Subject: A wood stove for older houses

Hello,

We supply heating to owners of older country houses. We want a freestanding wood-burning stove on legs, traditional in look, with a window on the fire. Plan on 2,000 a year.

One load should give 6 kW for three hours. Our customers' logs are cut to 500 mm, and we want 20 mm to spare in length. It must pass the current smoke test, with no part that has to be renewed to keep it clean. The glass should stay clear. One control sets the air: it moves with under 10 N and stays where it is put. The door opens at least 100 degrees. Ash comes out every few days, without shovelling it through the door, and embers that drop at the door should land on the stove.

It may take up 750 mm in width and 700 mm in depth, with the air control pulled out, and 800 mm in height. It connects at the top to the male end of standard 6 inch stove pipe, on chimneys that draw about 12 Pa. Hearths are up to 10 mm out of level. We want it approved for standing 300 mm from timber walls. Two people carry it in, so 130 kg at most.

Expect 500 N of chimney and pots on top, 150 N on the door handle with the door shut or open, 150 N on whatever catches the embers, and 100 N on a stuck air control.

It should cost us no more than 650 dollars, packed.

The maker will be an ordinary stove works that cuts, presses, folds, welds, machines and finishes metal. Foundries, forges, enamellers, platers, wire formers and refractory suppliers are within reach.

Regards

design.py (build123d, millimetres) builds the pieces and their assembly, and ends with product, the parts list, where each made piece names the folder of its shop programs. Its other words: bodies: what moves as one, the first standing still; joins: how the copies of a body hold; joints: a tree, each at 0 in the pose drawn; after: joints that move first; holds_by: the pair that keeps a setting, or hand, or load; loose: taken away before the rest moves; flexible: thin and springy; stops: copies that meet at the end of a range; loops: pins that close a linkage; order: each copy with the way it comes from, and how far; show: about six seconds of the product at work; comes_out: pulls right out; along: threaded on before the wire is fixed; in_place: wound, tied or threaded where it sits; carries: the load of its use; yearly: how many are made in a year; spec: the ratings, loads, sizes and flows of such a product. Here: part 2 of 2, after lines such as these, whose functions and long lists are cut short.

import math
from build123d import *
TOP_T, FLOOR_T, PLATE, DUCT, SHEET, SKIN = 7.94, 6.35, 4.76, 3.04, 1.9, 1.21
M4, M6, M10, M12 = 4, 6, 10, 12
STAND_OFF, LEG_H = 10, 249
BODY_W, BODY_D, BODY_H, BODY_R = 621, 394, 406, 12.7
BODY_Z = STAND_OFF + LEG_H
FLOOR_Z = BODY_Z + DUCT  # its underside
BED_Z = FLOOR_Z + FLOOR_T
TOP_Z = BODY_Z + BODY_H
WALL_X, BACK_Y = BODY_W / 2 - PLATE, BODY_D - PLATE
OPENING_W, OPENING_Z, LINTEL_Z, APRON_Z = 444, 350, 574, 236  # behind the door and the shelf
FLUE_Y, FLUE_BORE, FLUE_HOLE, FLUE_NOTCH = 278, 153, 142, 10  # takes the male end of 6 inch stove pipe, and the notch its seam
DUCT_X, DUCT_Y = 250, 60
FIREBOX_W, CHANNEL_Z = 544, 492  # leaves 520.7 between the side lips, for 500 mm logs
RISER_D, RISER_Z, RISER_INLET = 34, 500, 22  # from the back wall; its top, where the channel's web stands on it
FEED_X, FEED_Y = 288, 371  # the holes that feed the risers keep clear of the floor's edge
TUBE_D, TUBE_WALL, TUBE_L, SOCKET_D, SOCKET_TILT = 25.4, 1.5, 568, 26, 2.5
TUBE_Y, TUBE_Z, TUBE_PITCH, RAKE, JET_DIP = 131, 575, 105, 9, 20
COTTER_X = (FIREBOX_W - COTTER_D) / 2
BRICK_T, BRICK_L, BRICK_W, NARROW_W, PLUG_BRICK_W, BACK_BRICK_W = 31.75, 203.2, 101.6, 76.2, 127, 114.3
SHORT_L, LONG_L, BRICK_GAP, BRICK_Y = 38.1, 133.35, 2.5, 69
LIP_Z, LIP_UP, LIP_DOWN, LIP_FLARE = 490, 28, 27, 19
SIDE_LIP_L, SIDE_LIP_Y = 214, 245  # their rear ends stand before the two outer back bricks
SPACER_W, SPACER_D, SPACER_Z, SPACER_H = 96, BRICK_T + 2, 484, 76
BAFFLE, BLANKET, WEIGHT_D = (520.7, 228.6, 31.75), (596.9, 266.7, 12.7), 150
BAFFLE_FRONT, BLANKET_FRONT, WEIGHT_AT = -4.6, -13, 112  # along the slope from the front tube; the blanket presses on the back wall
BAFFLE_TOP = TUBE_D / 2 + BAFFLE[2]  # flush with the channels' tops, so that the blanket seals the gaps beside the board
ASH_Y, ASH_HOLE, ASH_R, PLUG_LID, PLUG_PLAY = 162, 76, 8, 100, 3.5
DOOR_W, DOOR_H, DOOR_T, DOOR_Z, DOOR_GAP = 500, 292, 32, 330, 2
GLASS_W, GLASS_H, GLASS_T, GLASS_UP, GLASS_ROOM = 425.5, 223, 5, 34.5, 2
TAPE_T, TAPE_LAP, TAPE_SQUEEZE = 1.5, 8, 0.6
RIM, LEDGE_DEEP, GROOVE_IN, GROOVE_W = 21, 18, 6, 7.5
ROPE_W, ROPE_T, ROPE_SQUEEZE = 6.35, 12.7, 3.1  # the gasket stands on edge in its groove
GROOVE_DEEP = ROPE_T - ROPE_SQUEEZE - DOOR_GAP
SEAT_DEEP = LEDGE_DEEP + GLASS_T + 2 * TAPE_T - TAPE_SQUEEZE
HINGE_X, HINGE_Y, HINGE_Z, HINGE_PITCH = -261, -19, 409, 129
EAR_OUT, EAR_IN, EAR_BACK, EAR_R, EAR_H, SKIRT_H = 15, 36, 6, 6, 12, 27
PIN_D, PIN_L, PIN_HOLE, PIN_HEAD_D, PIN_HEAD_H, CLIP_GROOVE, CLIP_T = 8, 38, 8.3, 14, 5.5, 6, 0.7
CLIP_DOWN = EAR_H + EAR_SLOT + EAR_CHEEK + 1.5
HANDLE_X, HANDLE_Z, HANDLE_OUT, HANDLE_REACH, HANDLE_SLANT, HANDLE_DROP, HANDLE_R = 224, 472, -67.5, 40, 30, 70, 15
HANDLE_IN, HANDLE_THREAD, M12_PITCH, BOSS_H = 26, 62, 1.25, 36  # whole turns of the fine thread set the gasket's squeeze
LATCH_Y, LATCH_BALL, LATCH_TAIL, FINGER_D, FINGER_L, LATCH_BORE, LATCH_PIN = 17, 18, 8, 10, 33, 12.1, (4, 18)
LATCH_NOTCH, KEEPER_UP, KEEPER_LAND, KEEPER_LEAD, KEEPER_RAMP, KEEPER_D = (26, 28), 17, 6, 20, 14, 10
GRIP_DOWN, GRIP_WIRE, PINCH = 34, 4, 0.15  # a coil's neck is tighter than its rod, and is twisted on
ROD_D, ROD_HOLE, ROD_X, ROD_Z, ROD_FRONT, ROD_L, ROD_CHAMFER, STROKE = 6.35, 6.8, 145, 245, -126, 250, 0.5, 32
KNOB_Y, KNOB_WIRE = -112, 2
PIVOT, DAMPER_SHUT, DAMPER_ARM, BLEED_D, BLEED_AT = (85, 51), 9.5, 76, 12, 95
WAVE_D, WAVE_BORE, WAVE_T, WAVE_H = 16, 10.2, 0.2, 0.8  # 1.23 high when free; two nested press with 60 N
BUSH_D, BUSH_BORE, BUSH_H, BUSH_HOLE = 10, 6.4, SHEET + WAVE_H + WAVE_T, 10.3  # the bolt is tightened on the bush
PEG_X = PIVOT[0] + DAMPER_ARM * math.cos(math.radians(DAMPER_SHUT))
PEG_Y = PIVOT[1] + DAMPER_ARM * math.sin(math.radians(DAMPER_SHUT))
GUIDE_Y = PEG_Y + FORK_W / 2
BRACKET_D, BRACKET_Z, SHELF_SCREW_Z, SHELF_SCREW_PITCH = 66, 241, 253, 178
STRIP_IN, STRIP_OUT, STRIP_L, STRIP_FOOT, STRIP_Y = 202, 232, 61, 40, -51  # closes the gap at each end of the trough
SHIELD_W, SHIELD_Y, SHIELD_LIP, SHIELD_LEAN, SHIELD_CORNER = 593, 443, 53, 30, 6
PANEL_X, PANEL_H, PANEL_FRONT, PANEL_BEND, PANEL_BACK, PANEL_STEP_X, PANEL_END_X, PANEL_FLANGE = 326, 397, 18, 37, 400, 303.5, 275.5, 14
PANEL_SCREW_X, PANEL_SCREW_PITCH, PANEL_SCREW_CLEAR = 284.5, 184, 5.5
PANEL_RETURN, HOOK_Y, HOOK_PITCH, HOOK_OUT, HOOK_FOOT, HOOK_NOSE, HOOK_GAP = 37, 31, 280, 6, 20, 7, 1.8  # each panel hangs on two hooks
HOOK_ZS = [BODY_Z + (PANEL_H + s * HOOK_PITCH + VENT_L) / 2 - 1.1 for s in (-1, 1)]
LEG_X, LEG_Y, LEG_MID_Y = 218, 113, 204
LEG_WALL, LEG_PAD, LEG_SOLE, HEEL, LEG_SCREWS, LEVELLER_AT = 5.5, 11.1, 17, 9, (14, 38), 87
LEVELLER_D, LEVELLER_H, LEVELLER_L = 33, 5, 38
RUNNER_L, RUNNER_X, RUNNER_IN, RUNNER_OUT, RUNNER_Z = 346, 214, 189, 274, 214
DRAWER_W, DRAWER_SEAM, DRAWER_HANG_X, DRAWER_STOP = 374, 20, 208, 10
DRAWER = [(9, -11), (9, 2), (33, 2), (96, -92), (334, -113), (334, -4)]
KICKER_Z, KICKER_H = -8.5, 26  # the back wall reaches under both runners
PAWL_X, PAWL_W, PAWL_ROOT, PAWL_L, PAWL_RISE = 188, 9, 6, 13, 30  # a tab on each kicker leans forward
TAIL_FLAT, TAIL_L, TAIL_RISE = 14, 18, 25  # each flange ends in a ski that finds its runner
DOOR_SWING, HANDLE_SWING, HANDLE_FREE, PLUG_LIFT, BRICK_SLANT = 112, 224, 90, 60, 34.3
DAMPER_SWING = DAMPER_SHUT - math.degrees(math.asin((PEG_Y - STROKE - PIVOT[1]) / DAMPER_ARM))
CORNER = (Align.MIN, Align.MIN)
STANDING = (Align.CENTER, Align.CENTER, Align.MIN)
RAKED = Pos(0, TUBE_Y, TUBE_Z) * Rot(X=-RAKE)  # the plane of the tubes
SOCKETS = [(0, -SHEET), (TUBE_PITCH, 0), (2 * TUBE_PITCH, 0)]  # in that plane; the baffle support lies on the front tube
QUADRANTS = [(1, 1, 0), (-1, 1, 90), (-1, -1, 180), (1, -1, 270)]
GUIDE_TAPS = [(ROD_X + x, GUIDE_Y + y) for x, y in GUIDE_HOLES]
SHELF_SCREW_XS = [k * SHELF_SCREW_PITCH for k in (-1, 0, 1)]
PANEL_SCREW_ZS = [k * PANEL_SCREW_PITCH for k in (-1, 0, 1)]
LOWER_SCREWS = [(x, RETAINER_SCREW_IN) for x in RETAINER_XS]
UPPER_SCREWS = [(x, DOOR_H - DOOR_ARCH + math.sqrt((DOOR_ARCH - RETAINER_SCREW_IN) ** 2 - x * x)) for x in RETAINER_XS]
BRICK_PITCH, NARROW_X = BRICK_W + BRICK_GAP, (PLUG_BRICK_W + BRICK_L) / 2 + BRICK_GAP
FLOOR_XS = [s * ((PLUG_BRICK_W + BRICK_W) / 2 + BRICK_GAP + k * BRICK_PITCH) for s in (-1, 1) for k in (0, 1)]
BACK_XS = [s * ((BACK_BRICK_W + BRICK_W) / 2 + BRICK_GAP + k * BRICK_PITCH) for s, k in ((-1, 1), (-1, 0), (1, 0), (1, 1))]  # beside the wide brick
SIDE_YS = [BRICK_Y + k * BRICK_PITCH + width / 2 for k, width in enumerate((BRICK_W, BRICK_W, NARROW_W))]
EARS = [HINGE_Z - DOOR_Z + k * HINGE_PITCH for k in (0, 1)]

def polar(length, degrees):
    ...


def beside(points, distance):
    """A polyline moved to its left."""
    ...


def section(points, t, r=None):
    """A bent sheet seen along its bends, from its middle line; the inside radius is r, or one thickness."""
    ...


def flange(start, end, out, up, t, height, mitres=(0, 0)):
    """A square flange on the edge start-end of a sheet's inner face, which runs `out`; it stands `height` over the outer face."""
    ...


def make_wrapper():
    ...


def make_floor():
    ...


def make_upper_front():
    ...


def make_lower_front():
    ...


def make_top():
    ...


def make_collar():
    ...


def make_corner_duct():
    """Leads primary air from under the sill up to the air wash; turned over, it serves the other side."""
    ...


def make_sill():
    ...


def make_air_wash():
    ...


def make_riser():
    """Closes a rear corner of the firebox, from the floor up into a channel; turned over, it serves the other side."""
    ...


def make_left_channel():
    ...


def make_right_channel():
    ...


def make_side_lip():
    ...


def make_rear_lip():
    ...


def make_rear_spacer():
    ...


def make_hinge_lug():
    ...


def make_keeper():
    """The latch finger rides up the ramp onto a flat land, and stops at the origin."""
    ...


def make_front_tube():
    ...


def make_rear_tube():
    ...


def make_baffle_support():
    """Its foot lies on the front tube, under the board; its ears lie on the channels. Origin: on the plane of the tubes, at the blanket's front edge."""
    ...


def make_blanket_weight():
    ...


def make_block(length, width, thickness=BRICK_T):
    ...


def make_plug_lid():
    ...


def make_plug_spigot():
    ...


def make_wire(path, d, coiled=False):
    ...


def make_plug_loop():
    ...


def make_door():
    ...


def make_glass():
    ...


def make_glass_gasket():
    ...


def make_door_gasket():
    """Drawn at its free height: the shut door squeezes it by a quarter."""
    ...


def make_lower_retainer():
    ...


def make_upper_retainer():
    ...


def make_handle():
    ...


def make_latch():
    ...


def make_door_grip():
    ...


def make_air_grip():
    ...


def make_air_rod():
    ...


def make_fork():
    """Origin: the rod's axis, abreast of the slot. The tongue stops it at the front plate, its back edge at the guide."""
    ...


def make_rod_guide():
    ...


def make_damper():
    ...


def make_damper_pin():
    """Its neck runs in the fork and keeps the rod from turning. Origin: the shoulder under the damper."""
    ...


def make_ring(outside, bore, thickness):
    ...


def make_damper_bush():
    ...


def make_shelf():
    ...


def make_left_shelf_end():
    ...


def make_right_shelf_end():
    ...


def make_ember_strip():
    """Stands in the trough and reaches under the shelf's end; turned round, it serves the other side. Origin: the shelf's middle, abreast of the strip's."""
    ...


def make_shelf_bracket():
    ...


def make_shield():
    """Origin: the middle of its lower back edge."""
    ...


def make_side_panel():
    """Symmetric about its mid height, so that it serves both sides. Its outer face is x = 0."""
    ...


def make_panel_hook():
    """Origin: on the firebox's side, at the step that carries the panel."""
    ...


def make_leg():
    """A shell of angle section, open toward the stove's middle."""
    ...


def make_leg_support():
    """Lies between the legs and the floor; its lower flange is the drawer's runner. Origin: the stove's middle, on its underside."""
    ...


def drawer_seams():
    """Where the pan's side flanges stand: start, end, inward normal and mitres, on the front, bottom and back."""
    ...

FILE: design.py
def make_drawer_pan():
    """Past half way its kickers bear up on the runners, until their pawls rise into the notches and stop it; held level, it comes right out."""
    half, back, gap, knee = DRAWER_W / 2 - 2 * SKIN, DRAWER[-1][0], PAWL_X + PAWL_W + 2, Vector(0, PAWL_ROOT / 2)
    with BuildPart() as part:
        with BuildSketch(Plane.YZ):
            add(section(beside(DRAWER, -SKIN / 2), SKIN))
        extrude(amount=half, both=True)
        for side in (-1, 1):
            for a, b, inward, mitres in drawer_seams():
                add(flange((side * half, a.X, a.Y), (side * half, b.X, b.Y), (side, 0, 0), (0, inward.X, inward.Y), SKIN, DRAWER_SEAM, mitres))
            with BuildSketch(Plane.YZ.offset(side * (PAWL_X + PAWL_W / 2))), Locations((back + SKIN / 2, KICKER_Z - PAWL_ROOT)):
                add(section([(0, 0), knee, knee + polar(PAWL_L, 180 - PAWL_RISE)], SKIN))
            extrude(amount=PAWL_W / 2, both=True)
        with BuildSketch(Plane.XZ.offset(-back)):
            with Locations((0, KICKER_Z)):
                Polygon((half, -KICKER_H), (DRAWER_HANG_X, -KICKER_H / 2), (DRAWER_HANG_X, 0), (gap, 0), (gap, -PAWL_ROOT), (half, -PAWL_ROOT), align=None)
            mirror(about=Plane.YZ)
        extrude(amount=SKIN, dir=(0, 1, 0))
    return part.part

def make_right_drawer_side():
    """Its outer face is x = 0; the flange hangs on the runner, and the tab stops at the runner's end."""
    nose, heel, toe, back = beside(DRAWER[2:], 1.5 * SKIN)
    front, reach = LEG_MID_Y - RUNNER_L / 2, DRAWER_HANG_X - DRAWER_W / 2 + SKIN
    start = nose + (heel - nose) * (nose.Y + SKIN) / (nose.Y - heel.Y)
    with BuildPart() as part:
        with BuildSketch(Plane.YZ):
            Polygon(start, heel, toe, (back.X, -SKIN), align=None)
        extrude(amount=-SKIN)
        add(flange((0, start.X, -SKIN), (0, back.X, -SKIN), (0, 0, 1), (1, 0, 0), SKIN, reach + SKIN))
        with BuildSketch(), Locations((reach - DRAWER_STOP - 4, front)):
            Rectangle(DRAWER_STOP + 4, start.X - front + DRAWER_STOP, align=CORNER)
        extrude(amount=SKIN)
        add(flange((reach - DRAWER_STOP - 4, front, 0), (reach, front, 0), (0, -1, 0), (0, 0, -1), SKIN, DRAWER_STOP))
        with BuildSketch(Plane.YZ.offset(reach)), Locations((back.X, SKIN / 2)):
            add(section([(0, 0), (TAIL_FLAT, 0), Vector(TAIL_FLAT, 0) + polar(TAIL_L, TAIL_RISE)], SKIN))
        extrude(amount=3 * SKIN - reach)
    return part.part


def make_left_drawer_side():
    return mirror(make_right_drawer_side(), Plane.YZ)


# ---- Bought fasteners. A screw's origin is under its head

def make_screw(d, length, head_d, head_h):
    """With a round head."""
    with BuildPart() as part:
        Cylinder(head_d / 2, head_h, align=STANDING)
        fillet(part.edges().sort_by(Axis.Z)[-1], min(0.9 * head_h, head_d / 3))
        Cylinder(d / 2, length, align=(Align.CENTER, Align.CENTER, Align.MAX))
    return part.part


def make_bolt(length):
    """M6, with a flanged hexagon head."""
    with BuildPart() as part:
        with BuildSketch():
            RegularPolygon(5, 6, major_radius=False)
        extrude(amount=6.6)
        Cylinder(7.1, 1.1, align=STANDING)
        Cylinder(M6 / 2, length, align=(Align.CENTER, Align.CENTER, Align.MAX))
    return part.part


def make_nut():
    with BuildPart() as part:
        with BuildSketch():
            RegularPolygon(5, 6, major_radius=False)
        extrude(amount=5.2)
        Hole(M6 / 2)
    return part.part


def make_hinge_pin():
    with BuildPart() as part:
        add(make_screw(PIN_D, PIN_L, PIN_HEAD_D, PIN_HEAD_H))
        with Locations((0, 0, -CLIP_DOWN)):
            add(make_ring(2 * PIN_D, CLIP_GROOVE, CLIP_T + 0.05), mode=Mode.SUBTRACT)
    return part.part


def make_latch_pin():
    """A slotted spring pin, as fitted."""
    d, length = LATCH_PIN
    with BuildPart() as part:
        with Locations((0, 0, -length / 2)):
            Cylinder(d / 2, length)
            chamfer(part.edges().filter_by(GeomType.CIRCLE), 0.75, 0.4)
            Cylinder(d / 2 - 0.8, length, mode=Mode.SUBTRACT)
        with Locations((0, -d / 2, -length / 2)):
            Box(0.48, d, length, mode=Mode.SUBTRACT)
    return part.part


def make_clip():
    with BuildPart() as part:
        add(make_ring(2 * CLIP_GROOVE, CLIP_GROOVE, CLIP_T))
        Box(2 * CLIP_GROOVE, 0.85 * CLIP_GROOVE, 2 * CLIP_T, align=(Align.MIN, Align.CENTER, Align.CENTER), mode=Mode.SUBTRACT)
    return part.part


def make_cotter():
    """A split pin, drawn opened; its eye seats on z = 0."""
    with BuildPart() as part:
        with Locations((0, 0, 3)):
            Torus(2.3, 0.7, rotation=(90, 0, 0))
        for side in (-1, 1):
            with BuildLine(Plane.XZ) as leg:
                FilletPolyline((side * 0.75, 0.8), (side * 0.75, -TUBE_D - 0.7), (side * 7, -TUBE_D - 1.7), radius=1)
            add(make_wire(leg.wire(), 1.3))
    return part.part


def make_wave_washer():
    """Three waves, at their working height."""
    crest = (WAVE_H - WAVE_T) / 2
    rim = lambda d: Edge.make_spline([polar(d / 2, a) + (0, 0, crest * (1 + math.cos(math.radians(3 * a)))) for a in range(0, 360, 10)], periodic=True)
    with BuildPart() as part:
        extrude(Face.make_surface_from_curves(rim(WAVE_BORE), rim(WAVE_D)), WAVE_T, dir=(0, 0, 1))
    return part.part


if __name__ == "__main__":
    duct, riser, side_lip, lug, rear_tube = make_corner_duct(), make_riser(), make_side_lip(), make_hinge_lug(), make_rear_tube()
    panel, hook, support, leg = make_side_panel(), make_panel_hook(), make_leg_support(), make_leg()
    brick, narrow, strip = make_block(BRICK_W, BRICK_L), make_block(NARROW_W, BRICK_L), make_ember_strip()
    leg_bolt, shelf_bolt, nut, wave = make_bolt(20), make_bolt(16), make_nut(), make_wave_washer()
    panel_screw, pan_screw = make_screw(4.8, 13, 9.1, 4), make_screw(M4, 8, 8, 3.1)
    pin, clip, cotter, leveller = make_hinge_pin(), make_clip(), make_cotter(), make_screw(M10, LEVELLER_L, LEVELLER_D, LEVELLER_H)

    sides = [Rot(), Rot(Y=180)]
    down, forward, backward = Rot(X=180), Rot(X=90), Rot(X=-90)
    body, bed, top, door = Pos(Z=BODY_Z), Pos(Z=BED_Z), Pos(Z=TOP_Z), Pos(0, -DOOR_GAP, DOOR_Z)
    handle, damper = Pos(HANDLE_X, 0, HANDLE_Z), Pos(*PIVOT, FLOOR_Z) * Rot(Z=DAMPER_SHUT)
    tubes = [RAKED * Pos(0, *p) * Rot(X=90 + JET_DIP) for p in SOCKETS]
    legs = [Pos(sx * LEG_X, LEG_MID_Y + sy * LEG_Y, STAND_OFF) * Rot(Z=turn) for sx, sy, turn in QUADRANTS]
    hinges = [Pos(HINGE_X, HINGE_Y, DOOR_Z + z) for z in EARS]
    pane = door * Pos(Y=GLASS_T / 2 + TAPE_T - SEAT_DEEP)
    ledge = door * Pos(Y=-LEDGE_DEEP)
    drawer = Pos(Z=RUNNER_Z)

    wall = lambda s, y: Pos(s * WALL_X, y, BED_Z + BRICK_L / 2) * Rot(Z=-90 * s) * forward
    back = lambda x, z: Pos(x, BACK_Y, z) * forward
    bricks = [*[back(x, BED_Z + BRICK_L / 2) for x in BACK_XS],
              *[back(s * ((SPACER_W + BRICK_L) / 2 + BRICK_GAP), BED_Z + BRICK_L + BRICK_W / 2) * Rot(Z=90) for s in (-1, 1)],
              *[wall(s, y) for s in (-1, 1) for y in SIDE_YS[:2]],
              *[Pos(x, BRICK_Y + BRICK_L / 2, BED_Z) for x in FLOOR_XS]]
    narrows = [*[wall(s, SIDE_YS[2]) for s in (-1, 1)], *[Pos(s * NARROW_X, SIDE_YS[2], BED_Z) * Rot(Z=90) for s in (-1, 1)]]

    assembly = Compound(children=[
        body * make_wrapper(),  # Wrapper-1
        Pos(Z=FLOOR_Z) * make_floor(),  # Floor-1
        Pos(Z=LINTEL_Z) * make_upper_front(),  # Upper front-1

        Pos(Z=APRON_Z) * make_lower_front(),  # Lower front-1
        top * make_top(),  # Top-1
        top * Pos(0, FLUE_Y, TOP_T) * make_collar(),  # Collar-1
        *[Pos(Z=(BED_Z + TOP_Z) / 2) * side * Pos(X=DUCT_X) * duct for side in sides],  # Corner duct
        bed * make_sill(),  # Sill-1
        top * make_air_wash(),  # Air wash-1
        *[Pos(Z=(BED_Z + RISER_Z) / 2) * side * Pos(FIREBOX_W / 2, BACK_Y) * riser for side in sides],  # Riser
        Pos(-FIREBOX_W / 2, TUBE_Y, TUBE_Z) * make_left_channel(),  # Left channel-1
        Pos(FIREBOX_W / 2, TUBE_Y, TUBE_Z) * make_right_channel(),  # Right channel-1
        *[Pos(s * FIREBOX_W / 2, SIDE_LIP_Y, LIP_Z) * Rot(Z=-90 * s) * side_lip for s in (1, -1)],  # Side lip
        Pos(0, BACK_Y, SPACER_Z) * make_rear_spacer(),  # Rear spacer-1
        Pos(0, BACK_Y - SPACER_D, LIP_Z) * make_rear_lip(),  # Rear lip-1
        *[place * lug for place in hinges],  # Hinge lug
        handle * Pos(0, LATCH_Y, KEEPER_UP) * make_keeper(),  # Keeper-1
        tubes[0] * make_front_tube(),  # Front tube-1
        *[place * rear_tube for place in tubes[1:]],  # Rear tube
        *[place * Pos(COTTER_X, 0, TUBE_D / 2) * Rot(Z=90) * cotter for place in tubes],  # Cotter
        *[place * brick for place in bricks],  # Brick

        *[place * narrow for place in narrows],  # Narrow brick
        back(0, BED_Z + BRICK_L / 2) * make_block(BACK_BRICK_W, BRICK_L),  # Wide brick-1
        Pos(0, BRICK_Y + SHORT_L / 2, BED_Z) * make_block(PLUG_BRICK_W, SHORT_L),  # Short brick-1
        Pos(0, SIDE_YS[2] + (NARROW_W - LONG_L) / 2, BED_Z) * make_block(PLUG_BRICK_W, LONG_L),  # Middle brick-1
        RAKED * Pos(0, BAFFLE_FRONT + BAFFLE[1] / 2, TUBE_D / 2) * make_block(*BAFFLE),  # Baffle-1
        RAKED * Pos(Y=BLANKET_FRONT) * make_baffle_support(),  # Baffle support-1
        RAKED * Pos(0, BLANKET_FRONT + BLANKET[1] / 2, BAFFLE_TOP) * make_block(*BLANKET),  # Blanket-1
        RAKED * Pos(0, WEIGHT_AT, BAFFLE_TOP + BLANKET[2]) * make_blanket_weight(),  # Blanket weight-1
        Pos(0, ASH_Y, BED_Z) * make_plug_lid(),  # Plug lid-1
        Pos(0, ASH_Y, BED_Z - PLATE) * make_plug_spigot(),  # Plug spigot-1
        Pos(0, ASH_Y, BED_Z - PLATE) * make_plug_loop(),  # Plug loop-1
        Pos(0, SHIELD_Y, BODY_Z) * make_shield(),  # Shield-1
        *[Pos(s * BODY_W / 2, HOOK_Y, z) * Rot(Z=90 - 90 * s) * hook for s in (1, -1) for z in HOOK_ZS],  # Panel hook
        *[Pos(Z=BODY_Z + PANEL_H / 2) * side * Pos(X=PANEL_X) * panel for side in sides],  # Side panel
        *[Pos(s * PANEL_SCREW_X, SHIELD_Y + SKIN, BODY_Z + PANEL_H / 2 + z) * backward * panel_screw for s in (1, -1) for z in PANEL_SCREW_ZS],  # Panel screw
        *[Pos(0, LEG_MID_Y, BODY_Z) * Rot(Z=turn) * support for turn in (0, 180)],  # Leg support
        *[place * leg for place in legs],  # Leg
        *[place * Pos(s, s, LEG_H - LEG_PAD) * down * leg_bolt for place in legs for s in LEG_SCREWS],  # Leg bolt
        *[place * Pos(LEVELLER_AT, LEVELLER_AT, LEVELLER_H - STAND_OFF) * down * leveller for place in legs],  # Leveller
        drawer * make_drawer_pan(),  # Drawer pan-1
        drawer * Pos(X=DRAWER_W / 2 - SKIN) * make_right_drawer_side(),  # Right drawer side-1
        drawer * Pos(X=SKIN - DRAWER_W / 2) * make_left_drawer_side(),  # Left drawer side-1
        body * make_shelf(),  # Shelf-1
        body * make_left_shelf_end(),  # Left shelf end-1
        body * make_right_shelf_end(),  # Right shelf end-1
        *[body * Pos(Y=STRIP_Y) * Rot(Z=turn) * strip for turn in (0, 180)],  # Ember strip
        Pos(Z=BRACKET_Z) * make_shelf_bracket(),  # Shelf bracket-1
        *[Pos(x, -DUCT, SHELF_SCREW_Z) * forward * shelf_bolt for x in SHELF_SCREW_XS],  # Shelf bolt
        *[Pos(x, PLATE, SHELF_SCREW_Z) * backward * nut for x in SHELF_SCREW_XS],  # Shelf nut
        damper * make_damper(),  # Damper-1
        damper * Pos(DAMPER_ARM, 0, -SHEET) * make_damper_pin(),  # Damper pin-1
        damper * Pos(Z=-BUSH_H) * make_damper_bush(),  # Damper bush-1
        *[damper * Pos(Z=z - BUSH_H) * wave for z in (WAVE_T, 0)],  # Wave washer
        damper * Pos(Z=-BUSH_H) * down * make_ring(18, 6.4, 1.6),  # Large washer-1
        damper * Pos(Z=-BUSH_H - 1.6) * down * make_bolt(12),  # Damper bolt-1
        Pos(ROD_X, ROD_FRONT, ROD_Z) * backward * make_air_rod(),  # Air rod-1
        Pos(ROD_X, PEG_Y, ROD_Z + ROD_D / 2) * make_fork(),  # Fork-1
        Pos(ROD_X, KNOB_Y, ROD_Z) * backward * make_air_grip(),  # Air grip-1
        Pos(ROD_X, GUIDE_Y, FLOOR_Z) * make_rod_guide(),  # Rod guide-1
        *[Pos(x, y, FLOOR_Z - DUCT) * down * pan_screw for x, y in GUIDE_TAPS],  # Guide screw
        door * make_door(),  # Door-1
        door * Pos(Y=ROPE_T - GROOVE_DEEP) * make_door_gasket(),  # Door gasket-1
        pane * make_glass(),  # Glass-1
        pane * make_glass_gasket(),  # Glass gasket-1
        ledge * make_lower_retainer(),  # Lower retainer-1
        ledge * make_upper_retainer(),  # Upper retainer-1
        *[ledge * Pos(x, SKIN, z) * backward * pan_screw for x, z in LOWER_SCREWS + UPPER_SCREWS],  # Retainer screw
        *[place * Pos(Z=EAR_H) * pin for place in hinges],  # Hinge pin
        *[place * Pos(Z=EAR_H - CLIP_DOWN) * clip for place in hinges],  # Pin clip
        handle * make_handle(),  # Handle-1
        handle * Pos(HANDLE_REACH, HANDLE_OUT, -GRIP_DOWN) * make_door_grip(),  # Door grip-1
        handle * Pos(Y=LATCH_Y) * make_latch(),  # Latch-1
        handle * Pos(LATCH_PIN[1] / 2, LATCH_Y) * Rot(0, 90, 90) * make_latch_pin(),  # Latch pin-1
    ])


def copies(name, *numbers):
    return [f"{name}-{n}" for n in numbers]


def made(name, material="mild steel S235", finish="charcoal paint", **more):
    return {name: {"folder": name.lower().replace(" ", "_"), "material": material, "finish": finish, **more}}


def lining(name, size, grams, material="pumice firebrick", finish="#d8c9a8 matt paint"):
    return {name: {"bought": f"{material} {size}", "material": material, "finish": finish, "grams": grams}}


def screw(name, d, pitch, length, finish="zinc steel"):
    return {"bought": name, "material": "steel", "finish": finish, "threads": [{"male": True, "d": d, "pitch": pitch, "from": [0, 0, 0], "to": [0, 0, -length]}]}


def put(names, way, travel=500):
    return {"put": [names] if isinstance(names, str) else names, "from": way, "travel": travel}


def laid(name, x):
    """A piece of the floor comes through the door opening."""
    return {"put": [name], "path": [[0, 0, 110], *[[-x, 0, 0]] * bool(x), [0, -450, 0]]}


def stood(name, side, y):
    """A side brick comes through the door opening aslant, and is swung upright behind its lip."""
    slide = polar(38, -90 - side * BRICK_SLANT)
    return {"put": [name], "turn": {"at": [side * (WALL_X - 4), y, BED_Z + BRICK_L], "axis": [0, side, 0], "angle": BRICK_SLANT},
            "path": [[slide.X, 0, slide.Y], [-side * 200, 0, 0], [0, DUCT_Y + BRICK_W / 2 + 5 - y, 0], [0, 0, 94], [0, -250, 0]]}


UP, DOWN, FRONT, BACK, RIGHT, LEFT = [0, 0, 1], [0, 0, -1], [0, -1, 0], [0, 1, 0], [1, 0, 0], [-1, 0, 0]
TUBES = ["Front tube-1", "Rear tube-1", "Rear tube-2"]
BRICKS = [*copies("Brick", *range(1, 15)), *copies("Narrow brick", 1, 2, 3, 4), "Wide brick-1", "Short brick-1", "Middle brick-1"]
PLAIN = ["Wrapper", "Floor", "Upper front", "Lower front", "Top", "Collar", "Corner duct", "Sill", "Air wash", "Riser", "Left channel", "Right channel",
         "Side lip", "Rear spacer", "Rear lip", "Keeper", "Blanket weight", "Plug lid", "Plug spigot", "Plug loop",
         "Panel hook", "Leg support", "Shelf bracket", "Fork", "Rod guide", "Damper pin"]
THIN = ["Shield", "Side panel", "Drawer pan", "Right drawer side", "Left drawer side", "Shelf", "Left shelf end", "Right shelf end", "Ember strip",
        "Damper", "Lower retainer", "Upper retainer"]
WELDS = {  # MIG; seams under the door gasket are dressed flush, and the drawer's laps are spot welded
    "Wrapper-1": ["Floor-1", "Upper front-1", "Lower front-1", "Top-1", "Corner duct-1", "Corner duct-2", "Left channel-1", "Right channel-1",
                  "Riser-1", "Riser-2", "Rear spacer-1", "Hinge lug-1", "Hinge lug-2", "Keeper-1", "Shield-1", *copies("Panel hook", 1, 2, 3, 4)],
    "Floor-1": ["Lower front-1", "Corner duct-1", "Corner duct-2", "Sill-1", "Riser-1", "Riser-2"],
    "Lower front-1": ["Sill-1"],
    "Top-1": ["Upper front-1", "Collar-1"],
    "Corner duct-1": ["Sill-1", "Air wash-1", "Right channel-1", "Keeper-1"],
    "Corner duct-2": ["Sill-1", "Air wash-1", "Left channel-1"],
    "Upper front-1": ["Air wash-1"],
    "Right channel-1": ["Side lip-1", "Riser-1"],
    "Left channel-1": ["Side lip-2", "Riser-2"],
    "Rear spacer-1": ["Rear lip-1"],
    "Plug loop-1": ["Plug lid-1", "Plug spigot-1"],
    "Drawer pan-1": ["Left drawer side-1", "Right drawer side-1"],
    "Shelf-1": ["Left shelf end-1", "Right shelf end-1", "Shelf bracket-1", "Ember strip-1", "Ember strip-2"],
    "Right shelf end-1": ["Ember strip-1"],
    "Left shelf end-1": ["Ember strip-2"],
    "Damper-1": ["Damper pin-1"],
    "Air rod-1": ["Fork-1"],
}

product = {
    "name": "Wood-burning stove on cast legs",
    "yearly": 2000,
    "pieces": {
        **{k: v for name in PLAIN for k, v in made(name).items()},
        **{k: v for name in THIN for k, v in made(name, "steel DC01").items()},
        **made("Front tube", "stainless steel 304", "stainless steel"),
        **made("Rear tube", "stainless steel 304", "stainless steel"),
        **made("Baffle support", "stainless steel 304", "stainless steel"),
        **made("Hinge lug", "structural steel S355"),
        **made("Air rod", "structural steel S355"),
        **made("Leg", "cast iron"),
        **made("Door", "ductile cast iron GJS-400-15", threads=[{"male": False, "d": M12, "pitch": M12_PITCH, "from": [HANDLE_X, 0, HANDLE_Z - DOOR_Z], "to": [HANDLE_X, -DOOR_T, HANDLE_Z - DOOR_Z]}]),
        **made("Handle", "structural steel S355", threads=[{"male": True, "d": M12, "pitch": M12_PITCH, "from": [0, HANDLE_IN, 0], "to": [0, HANDLE_IN - HANDLE_THREAD, 0]}]),
        **made("Latch", finish="blackened steel"),
        **made("Damper bush", "free-cutting steel 11SMnPb30", "zinc steel"),
        **made("Door grip", "spring steel", "chrome"),
        **made("Air grip", "spring steel", "chrome"),
        **lining("Brick", "4 x 8 x 1 1/4 in", 850),
        **lining("Narrow brick", "3 x 8 x 1 1/4 in", 640),
        **lining("Wide brick", "4 1/2 x 8 x 1 1/4 in", 960),
        **lining("Short brick", "5 x 1 1/2 x 1 1/4 in", 200),
        **lining("Middle brick", "5 x 5 1/4 x 1 1/4 in", 700),
        **lining("Baffle", "20 1/2 x 9 x 1 1/4 in", 2600, "vermiculite board"),
        **lining("Blanket", "23 1/2 x 10 1/2 x 1/2 in", 260, "ceramic wool felt", "white felt"),
        "Glass": {"bought": "glass-ceramic stove pane 5 mm, arched", "material": "glass-ceramic", "finish": "clear", "grams": 1170},
        "Glass gasket": {"bought": "adhesive fibreglass stove tape, folded", "material": "fibreglass felt", "finish": "black felt", "grams": 25},
        "Door gasket": {"bought": "fibreglass stove gasket 1/4 x 1/2 in", "material": "fibreglass felt", "finish": "black felt", "grams": 70},
        "Cotter": {"bought": "opened split pin ISO1234 3.2 x 36, stainless", "material": "stainless steel 304", "finish": "stainless steel", "flexible": True},
        "Panel screw": {"bought": "TAPPING 4.8x13", "finish": "blackened steel"},
        "Retainer screw": {"bought": "ISO7045 M4x8"},
        **{name: screw(f"hex flange bolt M6 x {length}, class 8.8, zinc plated, DIN 6921", M6, 1, length)
           for name, length in (("Leg bolt", 20), ("Shelf bolt", 16), ("Damper bolt", 12))},
        "Shelf nut": {"bought": "ISO4032 M6"},
        "Guide screw": {"bought": "ISO7045 M4x8"},
        "Leveller": screw("steel levelling foot M10 x 38, base 33", M10, 1.5, LEVELLER_L),
        "Wave washer": {"bought": "wave spring washer 10 x 16 x 0.2, for 10 mm shaft, 30 N", "material": "spring steel", "finish": "bright steel", "grams": 0.19, "flexible": True},
        "Large washer": {"bought": "large washer ISO7093 M6", "material": "steel", "finish": "zinc steel"},
        "Hinge pin": {"bought": "round-head grooved hinge pin 8 x 38", "material": "steel", "finish": "blackened steel"},
        "Pin clip": {"bought": "DIN6799 6"},
        "Latch pin": {"bought": "slotted spring pin ISO 8752 4 x 18, heavy duty, 11.24 kN", "material": "spring steel", "finish": "oiled spring steel"},
    },
    "bodies": {
        "firebox": ["Wrapper-1"],
        "door": ["Door-1", "Door gasket-1", "Glass-1", "Glass gasket-1", "Lower retainer-1", "Upper retainer-1", *copies("Retainer screw", *range(1, 9))],
        "handle": ["Handle-1", "Door grip-1", "Latch-1", "Latch pin-1"],
        "air rod": ["Air rod-1", "Fork-1", "Air grip-1"],
        "damper": ["Damper-1", "Damper pin-1"],
        "drawer": ["Drawer pan-1", "Left drawer side-1", "Right drawer side-1"],
        "plug": ["Plug lid-1", "Plug spigot-1", "Plug loop-1"],
    },
    "joins": [
        *[[a, b, "weld"] for a, others in WELDS.items() for b in others],
        *[[brick, "Floor-1", "rests"] for brick in BRICKS if brick not in ("Brick-5", "Brick-6")],
        *[[upper, lower, "rests"] for upper, lowers in (("Brick-5", (1, 2)), ("Brick-6", (3, 4))) for lower in copies("Brick", *lowers)],
        *[["Baffle-1", below, "rests"] for below in ("Baffle support-1", *TUBES[1:], "Brick-5", "Brick-6")],  # it slopes down against the top back bricks
        *[["Baffle support-1", below, "rests"] for below in ("Front tube-1", "Left channel-1", "Right channel-1")],
        ["Blanket-1", "Baffle-1", "rests"], ["Blanket weight-1", "Blanket-1", "rests"],
        ["Door gasket-1", "Door-1", "glue"], ["Glass gasket-1", "Glass-1", "glue"],  # stove silicone; the tape's own adhesive
        ["Door grip-1", "Handle-1", "press"], ["Air grip-1", "Air rod-1", "press"],  # the coils are twisted on
        ["Latch pin-1", "Handle-1", "press"], ["Latch pin-1", "Latch-1", "press"],
    ],
    "joints": [
        {"name": "door", "type": "hinge", "on": "firebox", "moves": "door", "at": [HINGE_X, HINGE_Y, HINGE_Z], "axis": DOWN, "range": [0, DOOR_SWING], "after": {"handle": HANDLE_FREE}},
        # The handle's stops hold with the door shut; with the door open it turns on round
        {"name": "handle", "type": "screw", "on": "door", "moves": "handle", "at": [HANDLE_X, 0, HANDLE_Z], "axis": FRONT, "pitch": M12_PITCH, "range": [0, HANDLE_SWING], "holds_by": ["Latch-1", "Keeper-1"]},
        {"name": "air", "type": "slide", "on": "firebox", "moves": "air rod", "at": [ROD_X, 0, ROD_Z], "axis": FRONT, "range": [0, STROKE]},
        {"name": "damper", "type": "hinge", "on": "firebox", "moves": "damper", "at": [*PIVOT, FLOOR_Z], "axis": DOWN, "holds_by": ["Wave washer-1", "Damper-1"]},
        {"name": "drawer", "type": "slide", "on": "firebox", "moves": "drawer", "at": [0, LEG_MID_Y, RUNNER_Z], "axis": FRONT, "range": [0, 300], "comes_out": True},
        {"name": "plug", "type": "slide", "on": "firebox", "moves": "plug", "at": [0, ASH_Y, BED_Z], "axis": UP, "range": [0, PLUG_LIFT], "after": {"handle": HANDLE_FREE, "door": DOOR_SWING}, "loose": True},
    ],
    "loops": [{"between": ["air rod", "damper"], "type": "slot", "at": [PEG_X, PEG_Y, ROD_Z + ROD_D], "axis": UP, "along": RIGHT}],

    "stops": [
        {"joint": "door", "at": DOOR_SWING, "between": ["Door-1", "Hinge lug-1"]},
        {"joint": "handle", "at": 0, "between": ["Latch-1", "Keeper-1"]},
        {"joint": "handle", "at": HANDLE_SWING, "between": ["Latch-1", "Corner duct-1"]},
        {"joint": "air", "at": 0, "between": ["Fork-1", "Rod guide-1"]},
        {"joint": "air", "at": STROKE, "between": ["Fork-1", "Lower front-1"]},
        {"joint": "drawer", "at": 0, "between": ["Right drawer side-1", "Leg support-1"]},
    ],
    "order": [
        put("Floor-1", UP), put("Wrapper-1", UP), put(copies("Hinge lug", 1, 2), FRONT), put(copies("Panel hook", 1, 2), RIGHT), put(copies("Panel hook", 3, 4), LEFT),
        put(copies("Corner duct", 1, 2), UP), put("Lower front-1", FRONT), put("Sill-1", UP), put("Keeper-1", UP),
        put("Air wash-1", UP), put("Upper front-1", FRONT), put(copies("Riser", 1, 2), UP),
        put("Rear spacer-1", UP), put("Rear lip-1", UP),
        # Back bricks, tubes, baffle, support, blanket and weight really go in through the door opening, once the body is welded and painted,
        # tilted and turned as they go; here the tubes come with their channels, and the rest is lowered in before the top
        {"group": "secondary air", "steps": [
            put("Left channel-1", UP), put("Side lip-2", RIGHT), put(TUBES, RIGHT), {"put": copies("Cotter", 1, 2, 3), "in_place": "opened"},
            put("Right channel-1", RIGHT), put("Side lip-1", DOWN)]},
        put("@secondary air", UP),
        *[{"put": [name], "path": [[x, 0, 0], [0, 0, 450]]} for name, x in (("Wide brick-1", 145), ("Brick-2", -36), ("Brick-3", 36))],
        put(copies("Brick", 1, 4), UP), put(copies("Brick", 5, 6), UP),
        put("Baffle support-1", UP), put("Baffle-1", UP), put("Blanket-1", UP), put("Blanket weight-1", UP),
        put("Top-1", UP), put("Collar-1", UP), put("Shield-1", BACK),
        {"group": "air rod", "steps": [put("Air rod-1", UP), put("Fork-1", UP)]},
        {"put": ["@air rod"], "path": [[0, 140, 0], [0, 0, -100]]},
        {"group": "damper", "steps": [put("Damper-1", UP), put("Damper pin-1", DOWN)]},
        {"put": ["@damper"], "path": [[22, 0, 0], [0, 130, 0], [0, 0, -100]]},
        put("Damper bush-1", DOWN), put("Wave washer-1", DOWN), put("Wave washer-2", DOWN), put("Large washer-1", DOWN), put("Damper bolt-1", DOWN),
        {"put": ["Rod guide-1"], "path": [[0, 60, 0], [0, 0, -100]]}, put(copies("Guide screw", 1, 2), DOWN),
        put(copies("Leg support", 1, 2), DOWN), put(copies("Leg", 1, 2, 3, 4), DOWN), put(copies("Leg bolt", *range(1, 9)), DOWN), put(copies("Leveller", 1, 2, 3, 4), DOWN),
        {"group": "shelf", "steps": [put("Shelf-1", UP), put(copies("Ember strip", 1, 2), UP), put("Left shelf end-1", LEFT), put("Right shelf end-1", RIGHT), put("Shelf bracket-1", DOWN)]},
        put("@shelf", FRONT), put("Air grip-1", FRONT),
        *[{"put": copies(name, 1, 2, 3), "path": [[0, y, 0], [0, 0, -100]]} for name, y in (("Shelf bolt", -30), ("Shelf nut", 12))],
        *[stood(name, side, SIDE_YS[k]) for side, names in ((-1, ("Brick-7", "Brick-8", "Narrow brick-1")), (1, ("Brick-9", "Brick-10", "Narrow brick-2"))) for k, name in enumerate(names)],
        laid("Narrow brick-3", -NARROW_X), laid("Narrow brick-4", NARROW_X), laid("Middle brick-1", 0),
        *[laid(name, x) for name, x in zip(copies("Brick", 11, 12, 13, 14), FLOOR_XS)], laid("Short brick-1", 0),
        {"group": "plug", "steps": [put("Plug spigot-1", UP), put("Plug lid-1", UP), put("Plug loop-1", UP)]},
        laid("@plug", 0),
        {"group": "pane", "steps": [put("Glass-1", UP), {"put": ["Glass gasket-1"], "in_place": "wound"}]},
        {"group": "door", "steps": [
            put("Door-1", UP), put("@pane", BACK), put(["Lower retainer-1", "Upper retainer-1"], BACK), put(copies("Retainer screw", *range(1, 9)), BACK),
            put("Door gasket-1", BACK), put("Handle-1", FRONT), put("Door grip-1", DOWN), put("Latch-1", BACK), put("Latch pin-1", RIGHT)]},
        put("@door", FRONT),  # it is hung with the handle turned open, and latched after
        {"put": copies("Hinge pin", 1, 2), "path": [[0, 0, 45], [-30, 0, 0], [0, -100, 0]]}, put(copies("Pin clip", 1, 2), LEFT),
        *[{"put": [f"Side panel-{n}"], "path": [[0, 0, HOOK_NOSE + 1], [x, 0, 0]]} for n, x in ((1, 200), (2, -200))], put(copies("Panel screw", *range(1, 7)), BACK),

        {"group": "drawer", "steps": [put("Drawer pan-1", UP), put(["Left drawer side-1", "Right drawer side-1"], UP)]},
        put("@drawer", FRONT),
    ],
    "show": [
        {"move": {"air": STROKE}, "seconds": 0.8}, {"move": {"handle": HANDLE_FREE}, "seconds": 0.6}, {"move": {"door": 110}, "seconds": 1.2},
        {"move": {"plug": PLUG_LIFT, "drawer": 230}, "seconds": 0.9}, {"move": {"plug": 0, "drawer": 0}, "seconds": 0.8},
        {"move": {"door": 0}, "seconds": 1.1}, {"move": {"handle": 0}, "seconds": 0.5}, {"move": {"air": 10}, "seconds": 0.6},
    ],
    "carries": [{"on": ["Top-1"], "newtons": 500}, {"on": ["Shelf-1"], "newtons": 150}],
    "spec": {
        "size": [664, None, 702 + STAND_OFF], "grams": 119000, "hot": {"Top-1": 400, "Front tube-1": 750},
        "loads": [{"joint": "handle", "newtons": 150}, {"joint": "door", "newtons": 150}, {"joint": "air", "newtons": 100}],
        "work": [{"drive": "air", "by": "finger", "out": "damper", "travel": round(DAMPER_SWING)}],
        "flows": [
            {"of": "air", "bar": 0, "in": [PIVOT[0] - 80, PIVOT[1] - 14, FLOOR_Z + 2], "out": [0, FLUE_Y, TOP_Z + 20], "open": {"air": STROKE}},
            {"of": "air", "bar": 0, "in": [FEED_X, FEED_Y, FLOOR_Z + 2], "out": [0, FLUE_Y, TOP_Z + 20]},
        ],
    },
}
